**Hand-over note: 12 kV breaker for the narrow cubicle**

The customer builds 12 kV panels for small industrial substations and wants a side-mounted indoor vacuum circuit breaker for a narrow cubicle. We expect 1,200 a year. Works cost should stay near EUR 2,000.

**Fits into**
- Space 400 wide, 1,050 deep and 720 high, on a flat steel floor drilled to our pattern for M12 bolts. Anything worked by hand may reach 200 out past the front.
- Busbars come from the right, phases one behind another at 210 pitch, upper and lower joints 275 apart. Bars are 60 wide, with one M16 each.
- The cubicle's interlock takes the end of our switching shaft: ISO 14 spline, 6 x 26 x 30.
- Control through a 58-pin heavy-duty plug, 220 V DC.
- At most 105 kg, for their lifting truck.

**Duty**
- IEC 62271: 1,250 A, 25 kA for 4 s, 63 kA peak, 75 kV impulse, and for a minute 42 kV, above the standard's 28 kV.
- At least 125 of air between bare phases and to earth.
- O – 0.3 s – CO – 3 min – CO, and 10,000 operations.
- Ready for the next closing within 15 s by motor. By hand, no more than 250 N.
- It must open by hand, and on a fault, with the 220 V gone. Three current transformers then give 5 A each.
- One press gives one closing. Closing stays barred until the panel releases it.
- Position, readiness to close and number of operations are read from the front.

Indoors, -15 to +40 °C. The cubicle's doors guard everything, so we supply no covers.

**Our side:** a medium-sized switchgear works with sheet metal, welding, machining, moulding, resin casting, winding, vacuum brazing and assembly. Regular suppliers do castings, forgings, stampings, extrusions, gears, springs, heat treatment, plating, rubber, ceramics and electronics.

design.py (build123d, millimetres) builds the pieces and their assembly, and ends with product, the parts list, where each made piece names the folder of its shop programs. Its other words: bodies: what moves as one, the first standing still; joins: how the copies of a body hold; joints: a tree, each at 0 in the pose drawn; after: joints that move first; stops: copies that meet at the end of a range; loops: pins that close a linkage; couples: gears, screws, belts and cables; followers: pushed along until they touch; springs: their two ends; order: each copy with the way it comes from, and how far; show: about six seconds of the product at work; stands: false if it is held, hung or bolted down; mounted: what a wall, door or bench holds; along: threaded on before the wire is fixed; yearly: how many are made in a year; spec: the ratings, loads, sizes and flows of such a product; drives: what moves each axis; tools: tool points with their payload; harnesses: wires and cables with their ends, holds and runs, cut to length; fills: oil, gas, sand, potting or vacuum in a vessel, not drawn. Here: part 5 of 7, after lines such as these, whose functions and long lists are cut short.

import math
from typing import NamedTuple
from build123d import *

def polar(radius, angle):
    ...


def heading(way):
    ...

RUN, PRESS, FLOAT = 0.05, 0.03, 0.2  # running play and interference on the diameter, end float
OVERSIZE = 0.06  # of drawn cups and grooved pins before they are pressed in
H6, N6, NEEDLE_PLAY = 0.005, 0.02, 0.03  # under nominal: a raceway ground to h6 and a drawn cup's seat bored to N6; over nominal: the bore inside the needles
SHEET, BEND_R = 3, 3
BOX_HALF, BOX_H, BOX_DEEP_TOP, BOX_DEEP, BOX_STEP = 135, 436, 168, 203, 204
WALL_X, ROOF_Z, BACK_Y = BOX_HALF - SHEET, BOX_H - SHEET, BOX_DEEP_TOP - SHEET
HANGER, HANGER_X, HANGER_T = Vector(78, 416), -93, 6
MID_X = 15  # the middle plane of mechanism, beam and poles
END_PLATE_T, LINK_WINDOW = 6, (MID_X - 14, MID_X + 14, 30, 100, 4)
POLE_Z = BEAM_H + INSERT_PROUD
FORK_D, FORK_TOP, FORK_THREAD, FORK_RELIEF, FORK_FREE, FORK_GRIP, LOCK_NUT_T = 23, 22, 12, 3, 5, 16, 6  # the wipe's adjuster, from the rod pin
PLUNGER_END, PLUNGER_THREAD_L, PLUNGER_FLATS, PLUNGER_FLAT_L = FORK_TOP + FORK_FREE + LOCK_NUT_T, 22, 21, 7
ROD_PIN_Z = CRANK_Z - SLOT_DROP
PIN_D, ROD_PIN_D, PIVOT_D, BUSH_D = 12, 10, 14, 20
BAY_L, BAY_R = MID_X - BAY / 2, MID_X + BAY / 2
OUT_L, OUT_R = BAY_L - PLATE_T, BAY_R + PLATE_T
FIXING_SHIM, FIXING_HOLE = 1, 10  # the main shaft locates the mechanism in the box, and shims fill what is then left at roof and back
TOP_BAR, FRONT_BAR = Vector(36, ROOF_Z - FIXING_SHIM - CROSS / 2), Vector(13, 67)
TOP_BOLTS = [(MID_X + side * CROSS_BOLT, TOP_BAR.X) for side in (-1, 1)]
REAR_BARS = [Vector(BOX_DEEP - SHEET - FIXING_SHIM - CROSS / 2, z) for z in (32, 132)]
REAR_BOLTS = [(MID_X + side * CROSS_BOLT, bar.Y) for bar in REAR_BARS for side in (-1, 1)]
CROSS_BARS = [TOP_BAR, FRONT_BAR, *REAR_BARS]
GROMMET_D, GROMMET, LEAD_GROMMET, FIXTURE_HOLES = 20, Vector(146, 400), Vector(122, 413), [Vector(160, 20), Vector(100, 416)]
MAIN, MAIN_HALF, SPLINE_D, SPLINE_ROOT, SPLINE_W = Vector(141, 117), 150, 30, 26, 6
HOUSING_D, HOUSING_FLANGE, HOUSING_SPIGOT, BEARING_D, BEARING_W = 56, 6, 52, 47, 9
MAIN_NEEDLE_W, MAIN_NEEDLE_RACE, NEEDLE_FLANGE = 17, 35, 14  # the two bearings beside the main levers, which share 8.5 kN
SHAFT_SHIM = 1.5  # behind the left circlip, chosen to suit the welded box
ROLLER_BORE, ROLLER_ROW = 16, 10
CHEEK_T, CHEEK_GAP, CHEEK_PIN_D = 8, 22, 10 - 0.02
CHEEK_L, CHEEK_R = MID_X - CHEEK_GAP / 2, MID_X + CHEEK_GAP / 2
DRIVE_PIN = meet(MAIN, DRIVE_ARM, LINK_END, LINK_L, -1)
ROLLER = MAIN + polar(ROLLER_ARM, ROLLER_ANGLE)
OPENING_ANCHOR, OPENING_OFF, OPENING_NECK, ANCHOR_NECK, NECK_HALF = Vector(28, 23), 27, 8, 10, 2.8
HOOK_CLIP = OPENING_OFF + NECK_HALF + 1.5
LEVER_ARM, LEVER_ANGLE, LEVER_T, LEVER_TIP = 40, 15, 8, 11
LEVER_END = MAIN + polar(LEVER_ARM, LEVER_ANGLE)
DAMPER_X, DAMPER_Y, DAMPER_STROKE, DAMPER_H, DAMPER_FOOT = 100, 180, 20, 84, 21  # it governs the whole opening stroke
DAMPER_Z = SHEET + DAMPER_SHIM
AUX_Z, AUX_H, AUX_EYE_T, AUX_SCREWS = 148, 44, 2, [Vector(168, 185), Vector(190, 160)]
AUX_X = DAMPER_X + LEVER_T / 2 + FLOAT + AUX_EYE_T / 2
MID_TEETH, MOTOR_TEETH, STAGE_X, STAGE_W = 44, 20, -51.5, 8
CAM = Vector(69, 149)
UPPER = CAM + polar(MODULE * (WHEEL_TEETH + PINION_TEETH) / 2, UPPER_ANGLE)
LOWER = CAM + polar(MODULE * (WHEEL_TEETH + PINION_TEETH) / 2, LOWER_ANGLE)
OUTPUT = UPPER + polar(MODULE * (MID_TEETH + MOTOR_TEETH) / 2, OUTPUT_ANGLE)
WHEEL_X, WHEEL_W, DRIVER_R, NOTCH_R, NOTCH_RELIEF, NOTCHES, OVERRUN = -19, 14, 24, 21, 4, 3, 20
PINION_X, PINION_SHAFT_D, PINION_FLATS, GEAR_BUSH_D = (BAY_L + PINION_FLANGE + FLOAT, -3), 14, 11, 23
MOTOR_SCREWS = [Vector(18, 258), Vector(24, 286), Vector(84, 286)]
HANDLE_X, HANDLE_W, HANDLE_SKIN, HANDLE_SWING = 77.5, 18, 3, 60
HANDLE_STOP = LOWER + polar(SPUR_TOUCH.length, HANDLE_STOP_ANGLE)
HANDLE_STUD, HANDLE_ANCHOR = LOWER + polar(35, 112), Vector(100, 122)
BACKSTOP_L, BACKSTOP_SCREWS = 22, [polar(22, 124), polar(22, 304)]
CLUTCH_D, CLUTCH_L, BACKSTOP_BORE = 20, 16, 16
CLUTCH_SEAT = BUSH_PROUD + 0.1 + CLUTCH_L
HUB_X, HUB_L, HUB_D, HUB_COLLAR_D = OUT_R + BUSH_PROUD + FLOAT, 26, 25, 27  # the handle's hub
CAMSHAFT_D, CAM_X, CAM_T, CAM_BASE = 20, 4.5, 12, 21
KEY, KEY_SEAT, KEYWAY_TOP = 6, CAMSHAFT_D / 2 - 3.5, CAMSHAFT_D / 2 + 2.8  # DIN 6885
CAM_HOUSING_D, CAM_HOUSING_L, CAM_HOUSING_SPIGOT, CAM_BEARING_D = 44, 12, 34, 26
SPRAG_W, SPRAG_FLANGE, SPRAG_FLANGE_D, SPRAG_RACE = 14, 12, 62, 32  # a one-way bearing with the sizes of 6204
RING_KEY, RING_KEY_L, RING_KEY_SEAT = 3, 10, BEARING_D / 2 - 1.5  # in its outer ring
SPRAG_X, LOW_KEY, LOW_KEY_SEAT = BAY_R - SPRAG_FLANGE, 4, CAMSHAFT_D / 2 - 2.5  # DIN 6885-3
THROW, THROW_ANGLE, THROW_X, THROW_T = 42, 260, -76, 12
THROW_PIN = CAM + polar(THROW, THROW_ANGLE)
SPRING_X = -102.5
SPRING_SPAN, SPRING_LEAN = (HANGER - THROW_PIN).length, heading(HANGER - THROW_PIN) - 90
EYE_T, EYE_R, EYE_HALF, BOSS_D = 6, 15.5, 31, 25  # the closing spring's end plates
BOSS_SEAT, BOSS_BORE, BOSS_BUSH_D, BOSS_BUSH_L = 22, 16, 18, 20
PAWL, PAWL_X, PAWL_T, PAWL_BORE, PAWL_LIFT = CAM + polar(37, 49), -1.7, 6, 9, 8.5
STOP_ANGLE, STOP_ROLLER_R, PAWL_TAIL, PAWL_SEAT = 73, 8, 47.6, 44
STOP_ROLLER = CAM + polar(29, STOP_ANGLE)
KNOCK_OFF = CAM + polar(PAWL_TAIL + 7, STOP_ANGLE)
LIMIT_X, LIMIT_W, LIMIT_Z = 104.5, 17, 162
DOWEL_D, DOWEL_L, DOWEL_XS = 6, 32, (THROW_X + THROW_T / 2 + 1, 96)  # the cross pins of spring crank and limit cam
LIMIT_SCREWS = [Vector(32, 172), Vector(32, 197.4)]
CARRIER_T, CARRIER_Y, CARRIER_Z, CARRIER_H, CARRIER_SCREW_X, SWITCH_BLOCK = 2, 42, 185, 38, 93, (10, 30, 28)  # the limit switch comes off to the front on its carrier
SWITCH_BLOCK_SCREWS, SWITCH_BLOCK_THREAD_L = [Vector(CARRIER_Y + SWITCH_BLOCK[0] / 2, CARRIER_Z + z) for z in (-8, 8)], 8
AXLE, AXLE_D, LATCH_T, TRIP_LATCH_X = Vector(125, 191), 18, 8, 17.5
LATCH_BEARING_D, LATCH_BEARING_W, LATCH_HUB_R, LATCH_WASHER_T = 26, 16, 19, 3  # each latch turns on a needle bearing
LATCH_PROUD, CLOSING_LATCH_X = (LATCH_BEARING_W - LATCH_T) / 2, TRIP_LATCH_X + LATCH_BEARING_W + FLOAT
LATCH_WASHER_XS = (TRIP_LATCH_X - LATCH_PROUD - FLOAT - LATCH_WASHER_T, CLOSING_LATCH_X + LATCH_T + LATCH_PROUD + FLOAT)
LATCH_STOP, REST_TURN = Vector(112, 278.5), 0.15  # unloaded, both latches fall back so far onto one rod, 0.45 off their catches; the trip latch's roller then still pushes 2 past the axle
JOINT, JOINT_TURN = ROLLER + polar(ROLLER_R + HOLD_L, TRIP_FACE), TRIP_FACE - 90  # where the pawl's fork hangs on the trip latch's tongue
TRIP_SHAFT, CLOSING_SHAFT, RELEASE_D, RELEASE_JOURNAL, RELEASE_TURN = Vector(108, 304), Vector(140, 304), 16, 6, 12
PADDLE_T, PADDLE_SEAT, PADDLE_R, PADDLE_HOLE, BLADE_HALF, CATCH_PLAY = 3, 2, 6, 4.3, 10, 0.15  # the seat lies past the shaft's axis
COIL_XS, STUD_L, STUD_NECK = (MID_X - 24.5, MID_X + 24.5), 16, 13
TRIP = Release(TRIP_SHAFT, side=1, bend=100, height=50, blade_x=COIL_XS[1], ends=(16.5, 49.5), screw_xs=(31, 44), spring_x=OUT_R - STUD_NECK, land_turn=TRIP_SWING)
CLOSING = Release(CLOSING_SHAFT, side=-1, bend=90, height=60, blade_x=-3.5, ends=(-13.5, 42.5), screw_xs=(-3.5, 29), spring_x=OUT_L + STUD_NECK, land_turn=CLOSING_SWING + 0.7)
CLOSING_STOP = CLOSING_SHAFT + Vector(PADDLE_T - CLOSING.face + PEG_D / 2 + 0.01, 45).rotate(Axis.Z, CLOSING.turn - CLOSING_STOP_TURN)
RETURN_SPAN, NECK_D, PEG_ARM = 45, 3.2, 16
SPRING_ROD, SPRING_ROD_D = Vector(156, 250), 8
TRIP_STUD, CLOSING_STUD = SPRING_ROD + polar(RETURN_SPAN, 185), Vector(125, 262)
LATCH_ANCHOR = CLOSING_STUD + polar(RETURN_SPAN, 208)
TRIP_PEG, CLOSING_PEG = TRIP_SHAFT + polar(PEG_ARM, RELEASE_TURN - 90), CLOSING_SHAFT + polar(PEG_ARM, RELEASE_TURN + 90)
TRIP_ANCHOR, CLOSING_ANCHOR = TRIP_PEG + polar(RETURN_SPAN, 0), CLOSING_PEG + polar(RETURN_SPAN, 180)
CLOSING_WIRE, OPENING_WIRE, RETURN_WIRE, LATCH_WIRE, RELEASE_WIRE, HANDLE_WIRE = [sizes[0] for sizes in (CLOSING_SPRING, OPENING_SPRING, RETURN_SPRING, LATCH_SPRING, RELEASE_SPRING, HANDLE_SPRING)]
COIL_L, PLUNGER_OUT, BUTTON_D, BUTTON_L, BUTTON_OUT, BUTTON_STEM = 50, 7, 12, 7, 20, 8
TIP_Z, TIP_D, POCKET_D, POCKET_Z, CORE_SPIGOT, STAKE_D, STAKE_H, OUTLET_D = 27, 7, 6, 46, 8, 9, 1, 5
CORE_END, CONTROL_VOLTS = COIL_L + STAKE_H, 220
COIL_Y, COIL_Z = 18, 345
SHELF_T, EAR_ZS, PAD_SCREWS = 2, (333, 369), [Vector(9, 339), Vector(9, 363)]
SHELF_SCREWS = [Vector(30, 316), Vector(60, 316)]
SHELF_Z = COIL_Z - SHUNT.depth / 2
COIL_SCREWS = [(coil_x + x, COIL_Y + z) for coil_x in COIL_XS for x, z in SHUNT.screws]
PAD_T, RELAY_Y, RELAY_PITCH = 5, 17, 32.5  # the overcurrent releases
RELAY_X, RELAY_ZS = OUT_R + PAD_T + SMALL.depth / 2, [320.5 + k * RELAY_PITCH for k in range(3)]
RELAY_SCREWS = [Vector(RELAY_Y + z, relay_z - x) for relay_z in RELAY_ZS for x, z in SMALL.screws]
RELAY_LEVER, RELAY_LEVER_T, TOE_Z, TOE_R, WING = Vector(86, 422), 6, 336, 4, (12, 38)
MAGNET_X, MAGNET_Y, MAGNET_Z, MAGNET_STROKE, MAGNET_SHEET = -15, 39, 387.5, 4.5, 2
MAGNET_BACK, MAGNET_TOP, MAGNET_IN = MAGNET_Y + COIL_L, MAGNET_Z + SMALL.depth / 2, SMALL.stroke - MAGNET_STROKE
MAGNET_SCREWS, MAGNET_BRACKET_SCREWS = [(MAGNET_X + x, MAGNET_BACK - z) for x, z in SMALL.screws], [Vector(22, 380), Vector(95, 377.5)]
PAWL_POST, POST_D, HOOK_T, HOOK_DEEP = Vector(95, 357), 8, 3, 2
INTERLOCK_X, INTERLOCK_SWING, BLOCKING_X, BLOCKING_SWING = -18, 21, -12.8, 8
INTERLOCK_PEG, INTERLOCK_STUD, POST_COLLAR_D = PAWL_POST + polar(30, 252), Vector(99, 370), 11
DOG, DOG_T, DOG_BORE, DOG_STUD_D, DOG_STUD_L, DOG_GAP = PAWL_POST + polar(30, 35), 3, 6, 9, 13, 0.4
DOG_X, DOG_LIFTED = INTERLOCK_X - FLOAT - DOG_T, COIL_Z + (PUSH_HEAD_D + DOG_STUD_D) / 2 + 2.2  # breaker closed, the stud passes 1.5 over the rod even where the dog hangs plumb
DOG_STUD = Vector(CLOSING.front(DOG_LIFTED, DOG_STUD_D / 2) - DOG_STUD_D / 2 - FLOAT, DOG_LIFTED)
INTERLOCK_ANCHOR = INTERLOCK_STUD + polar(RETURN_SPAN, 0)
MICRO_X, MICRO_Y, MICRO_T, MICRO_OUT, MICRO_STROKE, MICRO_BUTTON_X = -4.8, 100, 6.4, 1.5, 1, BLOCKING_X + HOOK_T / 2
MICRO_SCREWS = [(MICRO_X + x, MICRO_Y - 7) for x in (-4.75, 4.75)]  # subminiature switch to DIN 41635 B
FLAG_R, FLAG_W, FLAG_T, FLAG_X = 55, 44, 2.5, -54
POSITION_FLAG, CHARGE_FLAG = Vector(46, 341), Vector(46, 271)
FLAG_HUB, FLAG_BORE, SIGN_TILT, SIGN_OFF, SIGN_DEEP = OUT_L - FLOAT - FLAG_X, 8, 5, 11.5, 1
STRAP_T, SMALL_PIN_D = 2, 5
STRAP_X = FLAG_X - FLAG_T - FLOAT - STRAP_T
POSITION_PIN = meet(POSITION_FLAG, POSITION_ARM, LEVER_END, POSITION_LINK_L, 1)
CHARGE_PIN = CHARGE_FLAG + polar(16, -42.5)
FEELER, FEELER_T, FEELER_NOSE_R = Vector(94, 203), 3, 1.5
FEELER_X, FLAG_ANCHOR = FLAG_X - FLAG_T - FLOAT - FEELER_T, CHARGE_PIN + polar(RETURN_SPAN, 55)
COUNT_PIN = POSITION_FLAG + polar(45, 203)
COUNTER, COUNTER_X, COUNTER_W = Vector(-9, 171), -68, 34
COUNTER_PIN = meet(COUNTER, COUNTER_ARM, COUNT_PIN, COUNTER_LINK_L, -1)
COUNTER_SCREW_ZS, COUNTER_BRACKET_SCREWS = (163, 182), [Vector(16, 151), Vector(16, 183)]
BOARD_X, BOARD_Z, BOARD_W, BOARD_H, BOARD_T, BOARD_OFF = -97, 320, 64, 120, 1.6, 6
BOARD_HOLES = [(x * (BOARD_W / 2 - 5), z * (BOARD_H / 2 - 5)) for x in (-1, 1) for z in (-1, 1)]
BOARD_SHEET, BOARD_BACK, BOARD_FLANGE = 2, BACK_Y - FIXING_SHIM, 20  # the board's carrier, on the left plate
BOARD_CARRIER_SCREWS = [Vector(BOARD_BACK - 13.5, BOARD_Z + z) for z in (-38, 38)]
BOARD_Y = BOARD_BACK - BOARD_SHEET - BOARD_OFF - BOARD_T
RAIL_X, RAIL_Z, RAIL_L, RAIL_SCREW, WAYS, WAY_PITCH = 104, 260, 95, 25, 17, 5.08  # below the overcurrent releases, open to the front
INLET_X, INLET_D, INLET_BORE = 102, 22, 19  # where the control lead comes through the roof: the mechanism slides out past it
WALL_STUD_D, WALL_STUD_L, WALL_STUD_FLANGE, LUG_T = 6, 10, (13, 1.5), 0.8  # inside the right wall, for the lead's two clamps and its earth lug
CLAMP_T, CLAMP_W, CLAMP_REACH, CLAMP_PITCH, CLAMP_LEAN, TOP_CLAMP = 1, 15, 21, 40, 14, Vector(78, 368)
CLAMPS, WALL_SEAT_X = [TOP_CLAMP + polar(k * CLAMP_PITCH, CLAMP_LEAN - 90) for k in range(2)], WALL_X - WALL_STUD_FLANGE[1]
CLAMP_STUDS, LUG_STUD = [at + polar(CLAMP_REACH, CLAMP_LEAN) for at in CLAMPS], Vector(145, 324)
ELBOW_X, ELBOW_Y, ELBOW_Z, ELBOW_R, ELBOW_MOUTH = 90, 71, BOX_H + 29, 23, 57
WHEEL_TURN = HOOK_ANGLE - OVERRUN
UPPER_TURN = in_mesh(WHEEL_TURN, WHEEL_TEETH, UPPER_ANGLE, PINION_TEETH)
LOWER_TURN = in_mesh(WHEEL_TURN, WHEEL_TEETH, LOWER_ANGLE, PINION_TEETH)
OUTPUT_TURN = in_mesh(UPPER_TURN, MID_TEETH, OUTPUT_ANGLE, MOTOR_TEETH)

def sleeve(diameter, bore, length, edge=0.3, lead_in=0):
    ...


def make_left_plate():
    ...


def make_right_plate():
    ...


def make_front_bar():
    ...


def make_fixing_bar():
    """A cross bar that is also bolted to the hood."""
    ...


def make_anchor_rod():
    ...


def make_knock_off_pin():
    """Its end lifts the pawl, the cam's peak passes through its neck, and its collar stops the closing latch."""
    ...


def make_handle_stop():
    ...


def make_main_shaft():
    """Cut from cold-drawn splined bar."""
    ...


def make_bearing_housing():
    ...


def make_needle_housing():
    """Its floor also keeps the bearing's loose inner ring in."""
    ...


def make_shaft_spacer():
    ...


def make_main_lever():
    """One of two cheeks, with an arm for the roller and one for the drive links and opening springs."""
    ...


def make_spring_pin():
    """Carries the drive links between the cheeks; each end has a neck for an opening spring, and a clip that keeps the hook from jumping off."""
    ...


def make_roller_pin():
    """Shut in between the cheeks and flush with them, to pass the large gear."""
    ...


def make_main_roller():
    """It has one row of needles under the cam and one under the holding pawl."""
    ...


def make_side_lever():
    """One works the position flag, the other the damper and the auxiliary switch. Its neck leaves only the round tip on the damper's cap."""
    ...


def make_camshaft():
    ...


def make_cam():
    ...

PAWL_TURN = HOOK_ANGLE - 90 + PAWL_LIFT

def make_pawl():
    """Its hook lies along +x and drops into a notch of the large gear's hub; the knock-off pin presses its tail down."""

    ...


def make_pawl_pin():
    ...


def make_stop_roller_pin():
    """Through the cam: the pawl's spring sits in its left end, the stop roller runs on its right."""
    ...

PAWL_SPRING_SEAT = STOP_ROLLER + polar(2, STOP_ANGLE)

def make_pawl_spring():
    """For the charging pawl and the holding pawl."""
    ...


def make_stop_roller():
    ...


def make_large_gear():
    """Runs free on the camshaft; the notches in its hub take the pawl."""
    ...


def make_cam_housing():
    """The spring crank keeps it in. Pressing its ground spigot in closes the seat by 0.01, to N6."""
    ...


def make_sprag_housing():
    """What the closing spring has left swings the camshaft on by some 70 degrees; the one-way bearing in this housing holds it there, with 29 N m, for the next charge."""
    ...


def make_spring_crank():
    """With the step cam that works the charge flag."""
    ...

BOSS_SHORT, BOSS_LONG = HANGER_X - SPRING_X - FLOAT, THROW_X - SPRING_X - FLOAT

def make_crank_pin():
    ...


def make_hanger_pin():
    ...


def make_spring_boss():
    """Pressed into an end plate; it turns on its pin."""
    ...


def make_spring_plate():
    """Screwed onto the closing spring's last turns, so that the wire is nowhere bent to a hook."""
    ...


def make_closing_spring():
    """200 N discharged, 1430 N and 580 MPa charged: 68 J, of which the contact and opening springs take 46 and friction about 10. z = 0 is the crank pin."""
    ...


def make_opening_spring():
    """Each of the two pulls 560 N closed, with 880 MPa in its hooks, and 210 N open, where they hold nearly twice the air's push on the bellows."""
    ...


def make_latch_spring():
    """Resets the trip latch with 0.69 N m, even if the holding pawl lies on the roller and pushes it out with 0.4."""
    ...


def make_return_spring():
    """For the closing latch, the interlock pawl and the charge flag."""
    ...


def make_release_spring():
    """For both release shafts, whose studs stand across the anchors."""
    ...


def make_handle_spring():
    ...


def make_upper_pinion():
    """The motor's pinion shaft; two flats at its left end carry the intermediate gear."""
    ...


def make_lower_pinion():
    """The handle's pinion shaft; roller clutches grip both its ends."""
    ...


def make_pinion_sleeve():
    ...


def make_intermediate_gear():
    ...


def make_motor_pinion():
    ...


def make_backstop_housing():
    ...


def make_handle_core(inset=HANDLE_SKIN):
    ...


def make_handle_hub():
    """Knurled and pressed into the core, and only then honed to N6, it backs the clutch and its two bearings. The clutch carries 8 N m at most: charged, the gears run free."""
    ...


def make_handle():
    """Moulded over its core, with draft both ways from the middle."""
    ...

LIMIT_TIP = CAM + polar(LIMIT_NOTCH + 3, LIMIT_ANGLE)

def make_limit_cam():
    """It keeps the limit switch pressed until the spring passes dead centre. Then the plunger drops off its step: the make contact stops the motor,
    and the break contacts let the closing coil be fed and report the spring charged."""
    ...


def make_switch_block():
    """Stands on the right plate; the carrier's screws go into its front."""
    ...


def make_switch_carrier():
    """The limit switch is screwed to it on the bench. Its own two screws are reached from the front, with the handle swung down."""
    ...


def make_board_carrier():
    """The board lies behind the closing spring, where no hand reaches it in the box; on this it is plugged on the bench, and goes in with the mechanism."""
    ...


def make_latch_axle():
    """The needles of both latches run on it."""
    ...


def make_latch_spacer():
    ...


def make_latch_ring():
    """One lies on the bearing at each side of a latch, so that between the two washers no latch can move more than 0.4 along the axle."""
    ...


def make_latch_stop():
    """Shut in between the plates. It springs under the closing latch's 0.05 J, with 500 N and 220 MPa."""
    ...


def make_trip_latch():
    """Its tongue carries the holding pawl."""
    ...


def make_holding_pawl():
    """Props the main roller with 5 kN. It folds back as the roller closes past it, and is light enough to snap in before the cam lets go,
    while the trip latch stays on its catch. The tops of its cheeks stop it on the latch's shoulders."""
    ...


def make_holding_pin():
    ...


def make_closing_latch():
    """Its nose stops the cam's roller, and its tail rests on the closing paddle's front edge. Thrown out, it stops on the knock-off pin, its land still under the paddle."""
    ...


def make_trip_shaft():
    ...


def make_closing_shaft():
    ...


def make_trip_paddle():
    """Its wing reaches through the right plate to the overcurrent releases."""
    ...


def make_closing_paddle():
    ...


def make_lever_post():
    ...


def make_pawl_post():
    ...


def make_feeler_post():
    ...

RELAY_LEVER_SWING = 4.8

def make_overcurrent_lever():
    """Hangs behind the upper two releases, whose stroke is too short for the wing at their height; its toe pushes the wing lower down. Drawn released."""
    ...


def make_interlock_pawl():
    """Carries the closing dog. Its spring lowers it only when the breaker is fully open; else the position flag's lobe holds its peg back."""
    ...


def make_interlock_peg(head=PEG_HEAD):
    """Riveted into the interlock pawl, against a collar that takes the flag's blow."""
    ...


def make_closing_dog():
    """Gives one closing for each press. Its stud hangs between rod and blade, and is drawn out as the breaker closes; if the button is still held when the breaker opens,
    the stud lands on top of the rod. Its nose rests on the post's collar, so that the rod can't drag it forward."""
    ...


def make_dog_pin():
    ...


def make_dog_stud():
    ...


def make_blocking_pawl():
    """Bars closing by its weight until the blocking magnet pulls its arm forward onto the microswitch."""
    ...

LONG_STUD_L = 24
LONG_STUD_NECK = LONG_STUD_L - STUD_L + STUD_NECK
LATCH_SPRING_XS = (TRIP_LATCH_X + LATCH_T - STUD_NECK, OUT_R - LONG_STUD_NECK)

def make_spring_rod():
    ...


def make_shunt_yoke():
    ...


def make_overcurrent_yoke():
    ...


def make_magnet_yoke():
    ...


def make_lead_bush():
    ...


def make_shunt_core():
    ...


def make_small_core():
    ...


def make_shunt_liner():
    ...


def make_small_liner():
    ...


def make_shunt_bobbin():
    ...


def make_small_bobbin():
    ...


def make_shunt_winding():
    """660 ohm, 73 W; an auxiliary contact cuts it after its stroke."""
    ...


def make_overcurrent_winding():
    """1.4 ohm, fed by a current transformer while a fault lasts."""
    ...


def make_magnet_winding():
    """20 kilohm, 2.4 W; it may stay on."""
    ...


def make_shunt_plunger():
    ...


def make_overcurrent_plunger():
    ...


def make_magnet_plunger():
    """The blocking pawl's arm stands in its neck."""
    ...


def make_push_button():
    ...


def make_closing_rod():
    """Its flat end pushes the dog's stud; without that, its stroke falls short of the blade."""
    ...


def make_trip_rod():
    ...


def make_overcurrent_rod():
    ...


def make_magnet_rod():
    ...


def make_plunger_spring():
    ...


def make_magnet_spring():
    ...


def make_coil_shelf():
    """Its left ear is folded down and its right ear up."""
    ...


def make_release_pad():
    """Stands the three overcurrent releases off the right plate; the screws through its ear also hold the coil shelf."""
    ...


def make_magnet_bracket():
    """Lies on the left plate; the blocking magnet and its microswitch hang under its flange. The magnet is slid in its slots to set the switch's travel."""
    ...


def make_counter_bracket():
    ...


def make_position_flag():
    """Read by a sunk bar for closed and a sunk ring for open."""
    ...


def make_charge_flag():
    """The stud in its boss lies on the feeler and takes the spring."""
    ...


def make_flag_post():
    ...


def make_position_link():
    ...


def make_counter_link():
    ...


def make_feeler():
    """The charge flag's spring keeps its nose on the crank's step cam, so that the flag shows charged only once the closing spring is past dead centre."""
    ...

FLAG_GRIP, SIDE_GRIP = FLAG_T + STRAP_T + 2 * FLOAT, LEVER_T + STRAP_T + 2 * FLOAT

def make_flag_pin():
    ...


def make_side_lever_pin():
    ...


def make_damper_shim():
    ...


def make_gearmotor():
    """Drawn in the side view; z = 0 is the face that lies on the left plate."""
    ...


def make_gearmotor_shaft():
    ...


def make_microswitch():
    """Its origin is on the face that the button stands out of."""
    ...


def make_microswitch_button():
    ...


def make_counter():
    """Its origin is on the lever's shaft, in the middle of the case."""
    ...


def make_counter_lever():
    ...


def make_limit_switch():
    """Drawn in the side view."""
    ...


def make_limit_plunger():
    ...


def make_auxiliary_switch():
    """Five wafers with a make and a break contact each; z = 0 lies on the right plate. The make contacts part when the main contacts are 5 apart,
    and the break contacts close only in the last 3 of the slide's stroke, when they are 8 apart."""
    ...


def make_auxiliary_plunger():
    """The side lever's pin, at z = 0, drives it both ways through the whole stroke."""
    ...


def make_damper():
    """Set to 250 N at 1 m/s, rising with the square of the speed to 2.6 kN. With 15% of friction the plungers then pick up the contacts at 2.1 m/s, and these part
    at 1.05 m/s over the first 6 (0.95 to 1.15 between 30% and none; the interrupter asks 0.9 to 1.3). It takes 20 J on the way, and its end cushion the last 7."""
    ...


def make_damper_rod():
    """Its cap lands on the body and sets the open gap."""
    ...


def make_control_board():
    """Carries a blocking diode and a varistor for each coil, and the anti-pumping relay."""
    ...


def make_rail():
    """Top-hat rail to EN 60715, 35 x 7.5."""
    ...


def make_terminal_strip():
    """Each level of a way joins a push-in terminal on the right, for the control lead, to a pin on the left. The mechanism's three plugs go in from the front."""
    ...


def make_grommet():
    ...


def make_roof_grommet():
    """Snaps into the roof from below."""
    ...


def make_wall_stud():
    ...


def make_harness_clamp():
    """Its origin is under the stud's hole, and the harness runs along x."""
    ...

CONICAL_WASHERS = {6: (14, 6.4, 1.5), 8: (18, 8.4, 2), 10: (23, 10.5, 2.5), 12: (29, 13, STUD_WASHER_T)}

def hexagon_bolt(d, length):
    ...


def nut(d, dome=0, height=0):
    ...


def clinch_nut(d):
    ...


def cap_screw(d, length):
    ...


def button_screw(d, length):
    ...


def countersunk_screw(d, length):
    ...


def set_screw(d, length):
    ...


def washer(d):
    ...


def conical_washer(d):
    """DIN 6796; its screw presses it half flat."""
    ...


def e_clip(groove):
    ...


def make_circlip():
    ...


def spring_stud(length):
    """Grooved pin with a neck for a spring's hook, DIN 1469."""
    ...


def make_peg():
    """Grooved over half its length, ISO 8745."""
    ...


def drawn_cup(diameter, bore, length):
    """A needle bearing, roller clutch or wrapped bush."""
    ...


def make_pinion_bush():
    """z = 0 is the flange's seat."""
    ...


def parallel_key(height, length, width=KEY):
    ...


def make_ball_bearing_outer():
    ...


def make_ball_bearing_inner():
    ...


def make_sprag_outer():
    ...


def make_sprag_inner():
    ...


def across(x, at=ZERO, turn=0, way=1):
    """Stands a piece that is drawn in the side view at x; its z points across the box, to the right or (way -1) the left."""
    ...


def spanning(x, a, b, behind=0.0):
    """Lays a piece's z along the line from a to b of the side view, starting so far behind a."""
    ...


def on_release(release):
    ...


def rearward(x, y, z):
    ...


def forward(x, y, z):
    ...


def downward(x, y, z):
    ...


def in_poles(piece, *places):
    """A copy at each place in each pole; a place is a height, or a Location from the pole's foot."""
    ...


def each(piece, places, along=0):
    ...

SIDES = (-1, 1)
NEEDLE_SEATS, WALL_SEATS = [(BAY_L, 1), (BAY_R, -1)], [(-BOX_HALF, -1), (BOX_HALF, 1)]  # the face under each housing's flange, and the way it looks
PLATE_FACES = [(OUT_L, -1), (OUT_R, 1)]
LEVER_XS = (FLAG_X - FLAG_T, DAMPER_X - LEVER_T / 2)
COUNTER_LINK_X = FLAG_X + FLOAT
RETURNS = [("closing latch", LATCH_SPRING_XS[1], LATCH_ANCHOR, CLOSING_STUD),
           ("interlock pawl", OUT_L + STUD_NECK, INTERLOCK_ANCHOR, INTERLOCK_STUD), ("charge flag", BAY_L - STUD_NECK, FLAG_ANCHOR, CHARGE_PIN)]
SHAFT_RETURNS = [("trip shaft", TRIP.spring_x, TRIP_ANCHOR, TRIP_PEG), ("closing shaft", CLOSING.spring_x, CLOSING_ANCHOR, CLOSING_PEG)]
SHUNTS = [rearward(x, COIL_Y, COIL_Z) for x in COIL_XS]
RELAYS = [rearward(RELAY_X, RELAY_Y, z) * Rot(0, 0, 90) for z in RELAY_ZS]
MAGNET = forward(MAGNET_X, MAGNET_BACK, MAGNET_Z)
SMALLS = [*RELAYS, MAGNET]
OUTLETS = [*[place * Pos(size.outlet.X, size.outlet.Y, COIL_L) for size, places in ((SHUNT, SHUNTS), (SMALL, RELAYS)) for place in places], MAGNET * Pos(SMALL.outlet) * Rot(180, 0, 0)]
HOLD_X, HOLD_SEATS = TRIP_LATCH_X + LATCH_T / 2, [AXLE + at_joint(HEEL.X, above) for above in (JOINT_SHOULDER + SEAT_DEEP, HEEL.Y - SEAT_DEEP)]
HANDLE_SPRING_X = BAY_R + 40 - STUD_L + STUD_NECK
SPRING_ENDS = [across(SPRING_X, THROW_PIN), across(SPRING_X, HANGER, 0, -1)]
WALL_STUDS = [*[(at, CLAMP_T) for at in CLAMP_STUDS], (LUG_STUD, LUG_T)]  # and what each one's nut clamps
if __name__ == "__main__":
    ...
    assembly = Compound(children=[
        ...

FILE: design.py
        *in_poles(nut(FORK_THREAD, height=LOCK_NUT_T), ROD_PIN_Z - POLE_Z + PLUNGER_END - LOCK_NUT_T),  # Lock nut

        across(OUT_L) * make_left_plate(),  # Left plate-1
        across(BAY_R) * make_right_plate(),  # Right plate-1
        across(BAY_L, FRONT_BAR) * make_front_bar(),  # Front bar-1
        *each(make_fixing_bar(), [across(BAY_L, TOP_BAR, 90), *[across(BAY_L, at) for at in REAR_BARS]]),  # Fixing bar
        *each(countersunk_screw(6, 16), [across(x, at, 0, way) for x, way in PLATE_FACES for at in CROSS_BARS]),  # Plate screw
        *each(sleeve(14, 8, FIXING_SHIM, edge=0), [*[downward(x, y, ROOF_Z) for x, y in TOP_BOLTS], *[forward(x, BOX_DEEP - SHEET, z) for x, z in REAR_BOLTS]]),  # Fixing shim
        *each(washer(8), [*[Location((x, y, BOX_H)) for x, y in TOP_BOLTS],
                          *[rearward(x, BOX_DEEP + END_PLATE_T, z) for x, z in REAR_BOLTS]]),  # Fixing washer
        *each(hexagon_bolt(8, 20), [*[Location((x, y, BOX_H + 1.6)) for x, y in TOP_BOLTS],
                                    *[rearward(x, BOX_DEEP + END_PLATE_T + 1.6, z) for x, z in REAR_BOLTS]]),  # Fixing bolt
        across(BAY_L, OPENING_ANCHOR) * make_anchor_rod(),  # Anchor rod-1
        *each(washer(8), [across(x, OPENING_ANCHOR, 0, way) for x, way in PLATE_FACES]),  # Anchor washer
        *each(hexagon_bolt(8, 20), [across(x + 1.6 * way, OPENING_ANCHOR, 0, way) for x, way in PLATE_FACES]),  # Anchor bolt
        *each(make_opening_spring(), [spanning(MID_X + side * OPENING_OFF, OPENING_ANCHOR, DRIVE_PIN, (ANCHOR_NECK + OPENING_WIRE) / 2) for side in SIDES]),  # Opening spring

        across(0, MAIN, LEVER_ANGLE) * make_main_shaft(),  # Main shaft-1
        *each(make_bearing_housing(), [across(x, MAIN, 0, way) for x, way in WALL_SEATS]),  # Bearing housing
        *each(make_ball_bearing_outer(), [across(x + way * HOUSING_FLANGE, MAIN, 0, -way) for x, way in WALL_SEATS]),  # Main bearing outer
        *each(make_ball_bearing_inner(), [across(x + way * HOUSING_FLANGE, MAIN, 0, -way) for x, way in WALL_SEATS]),  # Main bearing inner
        *each(make_needle_housing(), [across(x, MAIN, 0, way) for x, way in NEEDLE_SEATS]),  # Needle housing
        *each(sleeve(BEARING_D, MAIN_NEEDLE_RACE + RUN, MAIN_NEEDLE_W), [across(x + way * NEEDLE_FLANGE, MAIN, 0, -way) for x, way in NEEDLE_SEATS]),  # Needle bearing outer
        *each(sleeve(MAIN_NEEDLE_RACE, SPLINE_D, MAIN_NEEDLE_W), [across(x + way * (NEEDLE_FLANGE + 0.1), MAIN, 0, -way) for x, way in NEEDLE_SEATS]),  # Needle bearing inner
        across(-BOX_HALF - HOUSING_FLANGE, MAIN, 0, -1) * sleeve(42, SPLINE_D, SHAFT_SHIM, edge=0),  # Shaft shim-1
        *each(make_circlip(), [across(x + way * (HOUSING_FLANGE + shim), MAIN, 105, way) for (x, way), shim in zip(WALL_SEATS, (SHAFT_SHIM, 0))]),  # Shaft circlip
        *each(make_shaft_spacer(), [across(x + way * (NEEDLE_FLANGE + 0.1), MAIN, 0, way) for x, way in NEEDLE_SEATS]),  # Shaft spacer
        *each(make_main_lever(), [across(CHEEK_L - CHEEK_T, MAIN), across(CHEEK_R, MAIN)]),  # Main lever
        across(MID_X, DRIVE_PIN) * make_spring_pin(),  # Spring pin-1
        *each(e_clip(8), [across(MID_X + side * (CHEEK_GAP / 2 + CHEEK_T + 0.1), DRIVE_PIN, 135, side) for side in SIDES]),  # Lever clip
        *each(e_clip(8), [across(MID_X + side * HOOK_CLIP, DRIVE_PIN, 135, side) for side in SIDES]),  # Hook clip
        across(MID_X, ROLLER) * make_roller_pin(),  # Roller pin-1
        across(CHEEK_L + FLOAT, ROLLER) * make_main_roller(),  # Main roller-1
        *each(drawn_cup(ROLLER_BORE, PIN_D, ROLLER_ROW), [across(CHEEK_L + 2 * FLOAT, ROLLER), across(CHEEK_R - 2 * FLOAT, ROLLER, 0, -1)]),  # Roller bearing
        *each(make_side_lever(), [across(x, MAIN, LEVER_ANGLE) for x in LEVER_XS]),  # Side lever
        *each(set_screw(4, 6), [spanning(x + LEVER_T / 2, MAIN, 2 * MAIN - LEVER_END, -SPLINE_D / 2 - 6) for x in LEVER_XS]),  # Lever set screw

        across(0, CAM) * make_camshaft(),  # Camshaft-1
        across(CAM_X, CAM) * make_cam(),  # Cam-1
        across(CAM_X, CAM + polar(KEY_SEAT, 0)) * parallel_key(KEY, CAM_T),  # Cam key-1
        across(PAWL_X, PAWL, PAWL_TURN) * make_pawl(),  # Pawl-1
        across(0, PAWL) * make_pawl_pin(),  # Pawl pin-1
        *each(make_pawl_spring(), [spanning(PAWL_X + PAWL_T / 2, PAWL_SPRING_SEAT, KNOCK_OFF), spanning(HOLD_X, *HOLD_SEATS)]),  # Pawl spring
        across(0, STOP_ROLLER, STOP_ANGLE) * make_stop_roller_pin(),  # Stop roller pin-1
        across(CLOSING_LATCH_X + FLOAT, STOP_ROLLER) * make_stop_roller(),  # Stop roller-1
        across(CLOSING_LATCH_X + LATCH_T + 2 * FLOAT, STOP_ROLLER, -90) * e_clip(6),  # Stop roller clip-1
        across(BAY_R, KNOCK_OFF, 0, -1) * make_knock_off_pin(),  # Knock-off pin-1
        *each(washer(8), [across(OUT_R, KNOCK_OFF), across(BAY_R, HANDLE_STOP, 0, -1)]),  # Stop washer
        *each(nut(8), [across(OUT_R + 1.6, KNOCK_OFF), across(BAY_R - 1.6, HANDLE_STOP, 0, -1)]),  # Stop nut
        across(WHEEL_X, CAM, WHEEL_TURN) * make_large_gear(),  # Large gear-1
        across(CAM_X - 32, CAM) * drawn_cup(GEAR_BUSH_D, CAMSHAFT_D, 30),  # Gear bush-1
        across(OUT_L, CAM, 0, -1) * make_cam_housing(),  # Cam housing-1
        across(BAY_L - 1, CAM, 0, -1) * drawn_cup(CAM_BEARING_D, CAMSHAFT_D, 16),  # Cam bearing-1
        across(OUT_R, CAM) * make_sprag_housing(),  # Sprag housing-1
        across(SPRAG_X, CAM) * make_sprag_outer(),  # Sprag bearing outer-1
        across(SPRAG_X, CAM + polar(RING_KEY_SEAT, 0)) * parallel_key(RING_KEY, RING_KEY_L, RING_KEY),  # Ring key-1
        across(SPRAG_X, CAM) * make_sprag_inner(),  # Sprag bearing inner-1
        across(SPRAG_X, CAM + polar(LOW_KEY_SEAT, 0)) * parallel_key(LOW_KEY, SPRAG_W),  # Sprag key-1
        across(THROW_X, CAM) * make_spring_crank(),  # Spring crank-1
        spanning(DOWEL_XS[0], CAM, CAM + Vector(1, 0), DOWEL_L / 2) * sleeve(DOWEL_D + OVERSIZE, 0, DOWEL_L, edge=0.6),  # Crank dowel-1
        across(FEELER_X + FEELER_T + FLOAT, CAM) * washer(20),  # Crank washer-1
        across(THROW_X, THROW_PIN, 0, -1) * make_crank_pin(),  # Crank pin-1
        across(-BOX_HALF, HANGER) * make_hanger_pin(),  # Hanger pin-1
        *each(make_spring_plate(), [across(SPRING_X, THROW_PIN, SPRING_LEAN), across(SPRING_X, HANGER, SPRING_LEAN + 180)], -EYE_T / 2),  # Spring plate
        *each(make_spring_boss(), SPRING_ENDS),  # Spring boss
        *each(drawn_cup(BOSS_BUSH_D, BOSS_BORE, BOSS_BUSH_L), SPRING_ENDS, -BOSS_SHORT),  # Boss bush
        *each(e_clip(12), [across(SPRING_X - BOSS_SHORT - FLOAT, THROW_PIN, 0, -1), across(HANGER_X + HANGER_T + FLOAT, HANGER)]),  # Boss clip
        spanning(SPRING_X, THROW_PIN, HANGER) * make_closing_spring(),  # Closing spring-1
        across(0, CAM) * make_limit_cam(),  # Limit cam-1
        spanning(DOWEL_XS[1], CAM, CAM + Vector(1, 0), DOWEL_L / 2) * sleeve(DOWEL_D + OVERSIZE, 0, DOWEL_L, edge=0.6),  # Cam dowel-1

        across(0, UPPER, UPPER_TURN) * make_upper_pinion(),  # Upper pinion-1
        across(0, LOWER, LOWER_TURN) * make_lower_pinion(),  # Lower pinion-1
        *each(make_pinion_sleeve(), [across(PINION_X[1], at) for at in (UPPER, LOWER)]),  # Pinion sleeve
        *each(make_pinion_bush(), [across(x, at, 0, -way) for x, way in NEEDLE_SEATS for at in (UPPER, LOWER)]),  # Pinion bearing
        across(STAGE_X, UPPER, UPPER_TURN) * make_intermediate_gear(),  # Intermediate gear-1
        across(STAGE_X, OUTPUT, OUTPUT_TURN) * make_motor_pinion(),  # Motor pinion-1
        *each(e_clip(10), [across(STAGE_X, UPPER, 0, -1), across(HUB_X + HUB_L + FLOAT + 2.5, LOWER)]),  # Pinion clip
        across(STAGE_X, OUTPUT, 180, -1) * e_clip(8),  # Motor clip-1
        across(BAY_L) * make_gearmotor(),  # Gearmotor-1
        across(0, OUTPUT, OUTPUT_TURN) * make_gearmotor_shaft(),  # Gearmotor shaft-1
        *each(button_screw(5, 16), [across(OUT_L, at, 0, -1) for at in MOTOR_SCREWS]),  # Motor screw
        across(OUT_L, LOWER, 2 * heading(BACKSTOP_SCREWS[0]), -1) * make_backstop_housing(),  # Backstop housing-1
        *each(cap_screw(4, 12), [across(BAY_L, LOWER + at) for at in BACKSTOP_SCREWS]),  # Backstop screw
        across(OUT_L - CLUTCH_SEAT, LOWER) * drawn_cup(CLUTCH_D, PINION_SHAFT_D, CLUTCH_L),  # Roller clutch-1
        across(HUB_X, LOWER) * drawn_cup(CLUTCH_D, PINION_SHAFT_D, HUB_L),  # Handle clutch-1
        across(HUB_X, LOWER) * make_handle_hub(),  # Handle hub-1
        across(HANDLE_X, LOWER) * make_handle(),  # Handle-1
        across(HANDLE_X + HANDLE_SKIN, LOWER) * make_handle_core(),  # Handle core-1
        across(HUB_X + HUB_L + FLOAT, LOWER) * washer(14),  # Handle washer-1
        across(OUT_R, HANDLE_STOP) * make_handle_stop(),  # Handle stop-1
        across(HANDLE_SPRING_X - LONG_STUD_NECK, HANDLE_STUD) * spring_stud(LONG_STUD_L),  # Handle stud-1
        across(BAY_R, HANDLE_ANCHOR) * spring_stud(40),  # Handle anchor-1
        spanning(HANDLE_SPRING_X, HANDLE_ANCHOR, HANDLE_STUD, (NECK_D + HANDLE_WIRE) / 2) * make_handle_spring(),  # Handle spring-1

        across(0, AXLE) * make_latch_axle(),  # Latch axle-1
        across(LATCH_WASHER_XS[1] + LATCH_WASHER_T, AXLE) * make_latch_spacer(),  # Latch spacer-1
        *each(washer(AXLE_D), [across(x, AXLE) for x in LATCH_WASHER_XS]),  # Latch washer
        *each(make_latch_ring(), [across(x + LATCH_T / 2, AXLE, 0, side) for x in (TRIP_LATCH_X, CLOSING_LATCH_X) for side in SIDES], LATCH_T / 2),  # Latch ring
        across(0, LATCH_STOP) * make_latch_stop(),  # Latch stop-1
        across(TRIP_LATCH_X, AXLE) * make_trip_latch(),  # Trip latch-1
        across(TRIP_LATCH_X, JOINT, JOINT_TURN) * make_holding_pawl(),  # Holding pawl-1
        across(TRIP_LATCH_X, JOINT) * make_holding_pin(),  # Holding pin-1
        across(CLOSING_LATCH_X, AXLE) * make_closing_latch(),  # Closing latch-1
        *each(sleeve(LATCH_BEARING_D, AXLE_D + NEEDLE_PLAY, LATCH_BEARING_W), [across(x - LATCH_PROUD, AXLE) for x in (TRIP_LATCH_X, CLOSING_LATCH_X)]),  # Latch bearing
        *each(spring_stud(LONG_STUD_L), [across(LATCH_SPRING_XS[1] - LONG_STUD_NECK, CLOSING_STUD), across(OUT_R, LATCH_ANCHOR, 0, -1)]),  # Latch stud
        on_release(TRIP) * make_trip_shaft(),  # Trip shaft-1
        on_release(CLOSING) * make_closing_shaft(),  # Closing shaft-1
        on_release(TRIP) * make_trip_paddle(),  # Trip paddle-1
        on_release(CLOSING) * make_closing_paddle(),  # Closing paddle-1
        *each(button_screw(4, 8), [on_release(one) * Location((0, 0, x), (-90 * one.side, 0, 0)) for one in (CLOSING, TRIP) for x in one.screw_xs], PADDLE_T - PADDLE_SEAT),  # Paddle screw

        *each(spring_stud(LONG_STUD_L), [spanning(TRIP.spring_x, TRIP_SHAFT, TRIP_PEG, LONG_STUD_NECK - PEG_ARM), spanning(CLOSING.spring_x, CLOSING_SHAFT, CLOSING_PEG, LONG_STUD_NECK - PEG_ARM)]),  # Release stud
        across(0, SPRING_ROD) * make_spring_rod(),  # Spring rod-1
        *each(spring_stud(STUD_L), [across(TRIP_LATCH_X + LATCH_T, TRIP_STUD, 0, -1), across(BAY_L - 2 * STUD_NECK, CHARGE_PIN), across(OUT_R, TRIP_ANCHOR, 0, -1), across(OUT_L, CLOSING_ANCHOR),
                                    across(OUT_L, INTERLOCK_ANCHOR), across(INTERLOCK_X + HOOK_T, INTERLOCK_STUD, 0, -1), across(BAY_L, FLAG_ANCHOR, 0, -1)]),  # Spring stud
        spanning(LATCH_SPRING_XS[0], SPRING_ROD, TRIP_STUD, (NECK_D + LATCH_WIRE) / 2) * make_latch_spring(),  # Latch spring-1
        *each(make_return_spring(), [spanning(x, a, b, (NECK_D + RETURN_WIRE) / 2) for _, x, a, b in RETURNS]),  # Return spring
        *each(make_release_spring(), [spanning(x, a, b, (NECK_D + RELEASE_WIRE) / 2) for _, x, a, b in SHAFT_RETURNS]),  # Release spring
        across(OUT_R, RELAY_LEVER) * make_lever_post(),  # Lever post-1
        across(RELAY_X - RELAY_LEVER_T / 2, RELAY_LEVER, -RELAY_LEVER_SWING) * make_overcurrent_lever(),  # Overcurrent lever-1
        across(BAY_L, PAWL_POST) * make_pawl_post(),  # Pawl post-1
        across(INTERLOCK_X, PAWL_POST) * make_interlock_pawl(),  # Interlock pawl-1
        across(DOG_X, DOG) * make_closing_dog(),  # Closing dog-1
        across(0, DOG) * make_dog_pin(),  # Dog pin-1
        across(DOG_X + DOG_T, DOG_STUD, 0, -1) * make_dog_stud(),  # Dog stud-1
        across(INTERLOCK_X + HOOK_T, INTERLOCK_PEG, 0, -1) * make_interlock_peg(),  # Interlock peg-1
        across(OUT_L, CLOSING_STOP) * make_peg(),  # Peg-1
        across(INTERLOCK_X + HOOK_T + 0.3, PAWL_POST) * washer(8),  # Pawl washer-1
        across(BLOCKING_X, PAWL_POST) * make_blocking_pawl(),  # Blocking pawl-1
        *each(e_clip(6), [across(RELAY_X + RELAY_LEVER_T / 2 + FLOAT, RELAY_LEVER, 180), across(BLOCKING_X + HOOK_T + FLOAT, PAWL_POST, 180),
                          across(FEELER_X - FLOAT, FEELER, 180, -1)]),  # Post clip

        Location((MID_X, 0, 0)) * make_coil_shelf(),  # Coil shelf-1
        *each(clinch_nut(4), [*[across(BAY_L + SHELF_T, at) for at in SHELF_SCREWS], *[across(BAY_R - SHELF_T, at, 0, -1) for at in PAD_SCREWS]]),  # Shelf nut
        *each(button_screw(4, 10), [across(OUT_L, at, 0, -1) for at in SHELF_SCREWS]),  # Shelf screw
        *each(button_screw(4, 16), [across(OUT_R + PAD_T, at) for at in PAD_SCREWS]),  # Pad screw
        *each(make_shunt_yoke(), SHUNTS),  # Shunt yoke
        *each(make_shunt_core(), SHUNTS),  # Shunt core
        *each(make_shunt_liner(), SHUNTS),  # Shunt liner
        *each(make_shunt_bobbin(), SHUNTS, COIL_L / 2),  # Shunt bobbin
        *each(make_shunt_winding(), SHUNTS, COIL_L / 2),  # Shunt winding
        *each(make_shunt_plunger(), SHUNTS),  # Shunt plunger
        *each(make_push_button(), [forward(x, COIL_Y, COIL_Z) for x in COIL_XS], BUTTON_OUT - BUTTON_L),  # Push button
        *each(make_closing_rod(), SHUNTS[:1], CORE_END),  # Closing rod
        *each(make_trip_rod(), SHUNTS[1:], CORE_END),  # Trip rod
        *each(make_plunger_spring(), SHUNTS + RELAYS, TIP_Z),  # Plunger spring
        *each(button_screw(3, 6), [downward(x, y, SHELF_Z - SHELF_T) for x, y in COIL_SCREWS]),  # Coil screw
        across(OUT_R) * make_release_pad(),  # Release pad-1
        *each(make_overcurrent_yoke(), RELAYS),  # Overcurrent yoke
        *each(make_small_core(), SMALLS),  # Small core
        *each(make_small_liner(), SMALLS),  # Small liner
        *each(make_small_bobbin(), SMALLS, COIL_L / 2),  # Small bobbin
        *each(make_overcurrent_winding(), RELAYS, COIL_L / 2),  # Overcurrent winding
        *each(make_overcurrent_plunger(), RELAYS),  # Overcurrent plunger
        *each(make_overcurrent_rod(), RELAYS, CORE_END),  # Overcurrent rod
        *each(button_screw(3, 16), [across(BAY_R, at, 0, -1) for at in RELAY_SCREWS]),  # Release screw
        Location() * make_magnet_bracket(),  # Magnet bracket-1
        *each(button_screw(4, 8), [across(BAY_L + MAGNET_SHEET, at) for at in MAGNET_BRACKET_SCREWS]),  # Magnet bracket screw
        MAGNET * make_magnet_yoke(),  # Magnet yoke-1
        *each(make_magnet_winding(), [MAGNET], COIL_L / 2),  # Magnet winding
        *each(make_magnet_plunger(), [MAGNET], MAGNET_IN),  # Magnet plunger
        *each(make_magnet_rod(), [MAGNET], CORE_END),  # Magnet rod
        *each(make_magnet_spring(), [MAGNET], TIP_Z + MAGNET_IN),  # Magnet spring
        *each(make_lead_bush(), OUTLETS),  # Lead bush
        *each(button_screw(3, 6), [Location((x, y, MAGNET_TOP + MAGNET_SHEET)) for x, y in MAGNET_SCREWS]),  # Magnet screw
        Location((MICRO_X, MICRO_Y, MAGNET_TOP - MICRO_T / 2)) * make_microswitch(),  # Microswitch-1
        rearward(MICRO_BUTTON_X, MICRO_Y, MAGNET_TOP - MICRO_T / 2) * make_microswitch_button(),  # Microswitch button-1
        *each(cap_screw(2, 10), [downward(x, y, MAGNET_TOP - MICRO_T) for x, y in MICRO_SCREWS]),  # Microswitch screw

        across(FLAG_X, POSITION_FLAG, SIGN_TILT) * make_position_flag(),  # Position flag-1
        across(FLAG_X, CHARGE_FLAG) * make_charge_flag(),  # Charge flag-1
        *each(make_flag_post(), [across(OUT_L, at, 0, -1) for at in (POSITION_FLAG, CHARGE_FLAG)]),  # Flag post
        *each(e_clip(6), [across(FLAG_X - FLAG_T - FLOAT, at, 180, -1) for at in (POSITION_FLAG, CHARGE_FLAG)]),  # Flag clip
        across(STRAP_X, LEVER_END, heading(POSITION_PIN - LEVER_END)) * make_position_link(),  # Position link-1
        across(FEELER_X, FEELER) * make_feeler(),  # Feeler-1
        across(OUT_L, FEELER, 0, -1) * make_feeler_post(),  # Feeler post-1
        across(COUNTER_LINK_X, COUNT_PIN, heading(COUNTER_PIN - COUNT_PIN)) * make_counter_link(),  # Counter link-1
        *each(make_flag_pin(), [across(FLAG_X, POSITION_PIN, 0, -1), across(COUNTER_LINK_X + STRAP_T, COUNT_PIN, 0, -1)]),  # Flag pin
        *each(make_side_lever_pin(), [across(LEVER_XS[0] + LEVER_T, LEVER_END, 0, -1), across(LEVER_XS[1], LEVER_END)]),  # Side lever pin
        *each(e_clip(4), [across(STRAP_X - FLOAT, POSITION_PIN, 180, -1), across(FLAG_X - FLAG_T - FLOAT, COUNT_PIN, 180, -1),
                          across(STRAP_X - FLOAT, LEVER_END, 90, -1), across(FLAG_X, COUNTER_PIN, 90, -1), across(LEVER_XS[1] + SIDE_GRIP, LEVER_END, 90)]),  # Link clip
        Location((COUNTER_X, COUNTER.X, COUNTER.Y)) * make_counter(),  # Counter-1
        across(0, COUNTER, heading(COUNTER_PIN - COUNTER)) * make_counter_lever(),  # Counter lever-1
        Location() * make_counter_bracket(),  # Counter bracket-1
        *each(button_screw(3, 8), [rearward(COUNTER_X, 2, z) for z in COUNTER_SCREW_ZS]),  # Counter screw
        across(OUT_L - 2, COUNTER_BRACKET_SCREWS[0], 0, -1) * button_screw(6, 16),  # Bracket screw-1
        across(OUT_L - 2, COUNTER_BRACKET_SCREWS[1], 0, -1) * button_screw(6, 8),  # Short bracket screw-1
        across(BAY_L, COUNTER_BRACKET_SCREWS[0]) * nut(6, dome=12),  # Bracket nut-1

        across(LIMIT_X) * make_limit_switch(),  # Limit switch-1
        rearward(LIMIT_X + LIMIT_W / 2, LIMIT_TIP.X, LIMIT_Z) * make_limit_plunger(),  # Limit plunger-1
        across(OUT_R) * make_switch_block(),  # Switch block-1
        *each(button_screw(4, 12), [across(BAY_R, at, 0, -1) for at in SWITCH_BLOCK_SCREWS]),  # Block screw
        Location() * make_switch_carrier(),  # Switch carrier-1
        *each(cap_screw(4, 10), [forward(CARRIER_SCREW_X, CARRIER_Y - CARRIER_T, at.Y) for at in SWITCH_BLOCK_SCREWS]),  # Carrier screw
        *each(cap_screw(4, 20), [across(LIMIT_X + LIMIT_W, at) for at in LIMIT_SCREWS]),  # Switch screw
        across(OUT_R) * make_auxiliary_switch(),  # Auxiliary switch-1
        Location((AUX_X, DAMPER_Y, LEVER_END.Y)) * make_auxiliary_plunger(),  # Auxiliary plunger-1
        *each(button_screw(4, 16), [across(BAY_R, at, 0, -1) for at in AUX_SCREWS]),  # Auxiliary screw
        Location((DAMPER_X, DAMPER_Y, DAMPER_Z)) * make_damper(),  # Damper-1
        Location((DAMPER_X, DAMPER_Y, DAMPER_Z)) * make_damper_rod(),  # Damper rod-1
        Location((DAMPER_X, DAMPER_Y, SHEET)) * make_damper_shim(),  # Damper shim-1
        *each(countersunk_screw(4, 10), [downward(DAMPER_X + side * DAMPER_FOOT, DAMPER_Y, 0) for side in SIDES]),  # Damper screw
        Location() * make_board_carrier(),  # Board carrier-1
        *each(button_screw(4, 8), [across(OUT_L - BOARD_SHEET, at, 0, -1) for at in BOARD_CARRIER_SCREWS]),  # Board carrier screw
        forward(BOARD_X, BOARD_Y + BOARD_T, BOARD_Z) * Rot(0, 0, 180) * make_control_board(),  # Control board-1
        *each(sleeve(4.2, 3, BOARD_SHEET + BOARD_OFF, edge=0), [forward(BOARD_X + x, BOARD_BACK, BOARD_Z + z) for x, z in BOARD_HOLES]),  # Board standoff
        *each(button_screw(3, 6), [forward(BOARD_X + x, BOARD_Y, BOARD_Z + z) for x, z in BOARD_HOLES]),  # Board screw
        forward(RAIL_X, BACK_Y, RAIL_Z) * make_rail(),  # Rail-1
        *each(clinch_nut(4), [rearward(RAIL_X, BOX_DEEP_TOP, RAIL_Z + side * RAIL_SCREW) for side in SIDES]),  # Rail nut
        *each(button_screw(4, 6), [forward(RAIL_X, BACK_Y - 1, RAIL_Z + side * RAIL_SCREW) for side in SIDES]),  # Rail screw
        forward(RAIL_X, BACK_Y, RAIL_Z) * make_terminal_strip(),  # Terminal strip-1
        *each(make_grommet(), [across(OUT_L, GROMMET), across(BAY_R, GROMMET), across(OUT_L, LEAD_GROMMET)]),  # Grommet
        Location((INLET_X, ELBOW_Y, ROOF_Z)) * make_roof_grommet(),  # Roof grommet-1
        *each(make_wall_stud(), [across(WALL_X, at, 0, -1) for at, _ in WALL_STUDS]),  # Wall stud
        *each(make_harness_clamp(), [across(WALL_SEAT_X, at, CLAMP_LEAN - 90, -1) for at in CLAMP_STUDS]),  # Harness clamp
        *each(conical_washer(WALL_STUD_D), [across(WALL_SEAT_X - grip, at, 0, -1) for at, grip in WALL_STUDS]),  # Clamp washer
        *each(nut(WALL_STUD_D), [across(WALL_SEAT_X - grip, at, 0, -1) for at, grip in WALL_STUDS], CONICAL_WASHERS[WALL_STUD_D][2]),  # Clamp nut
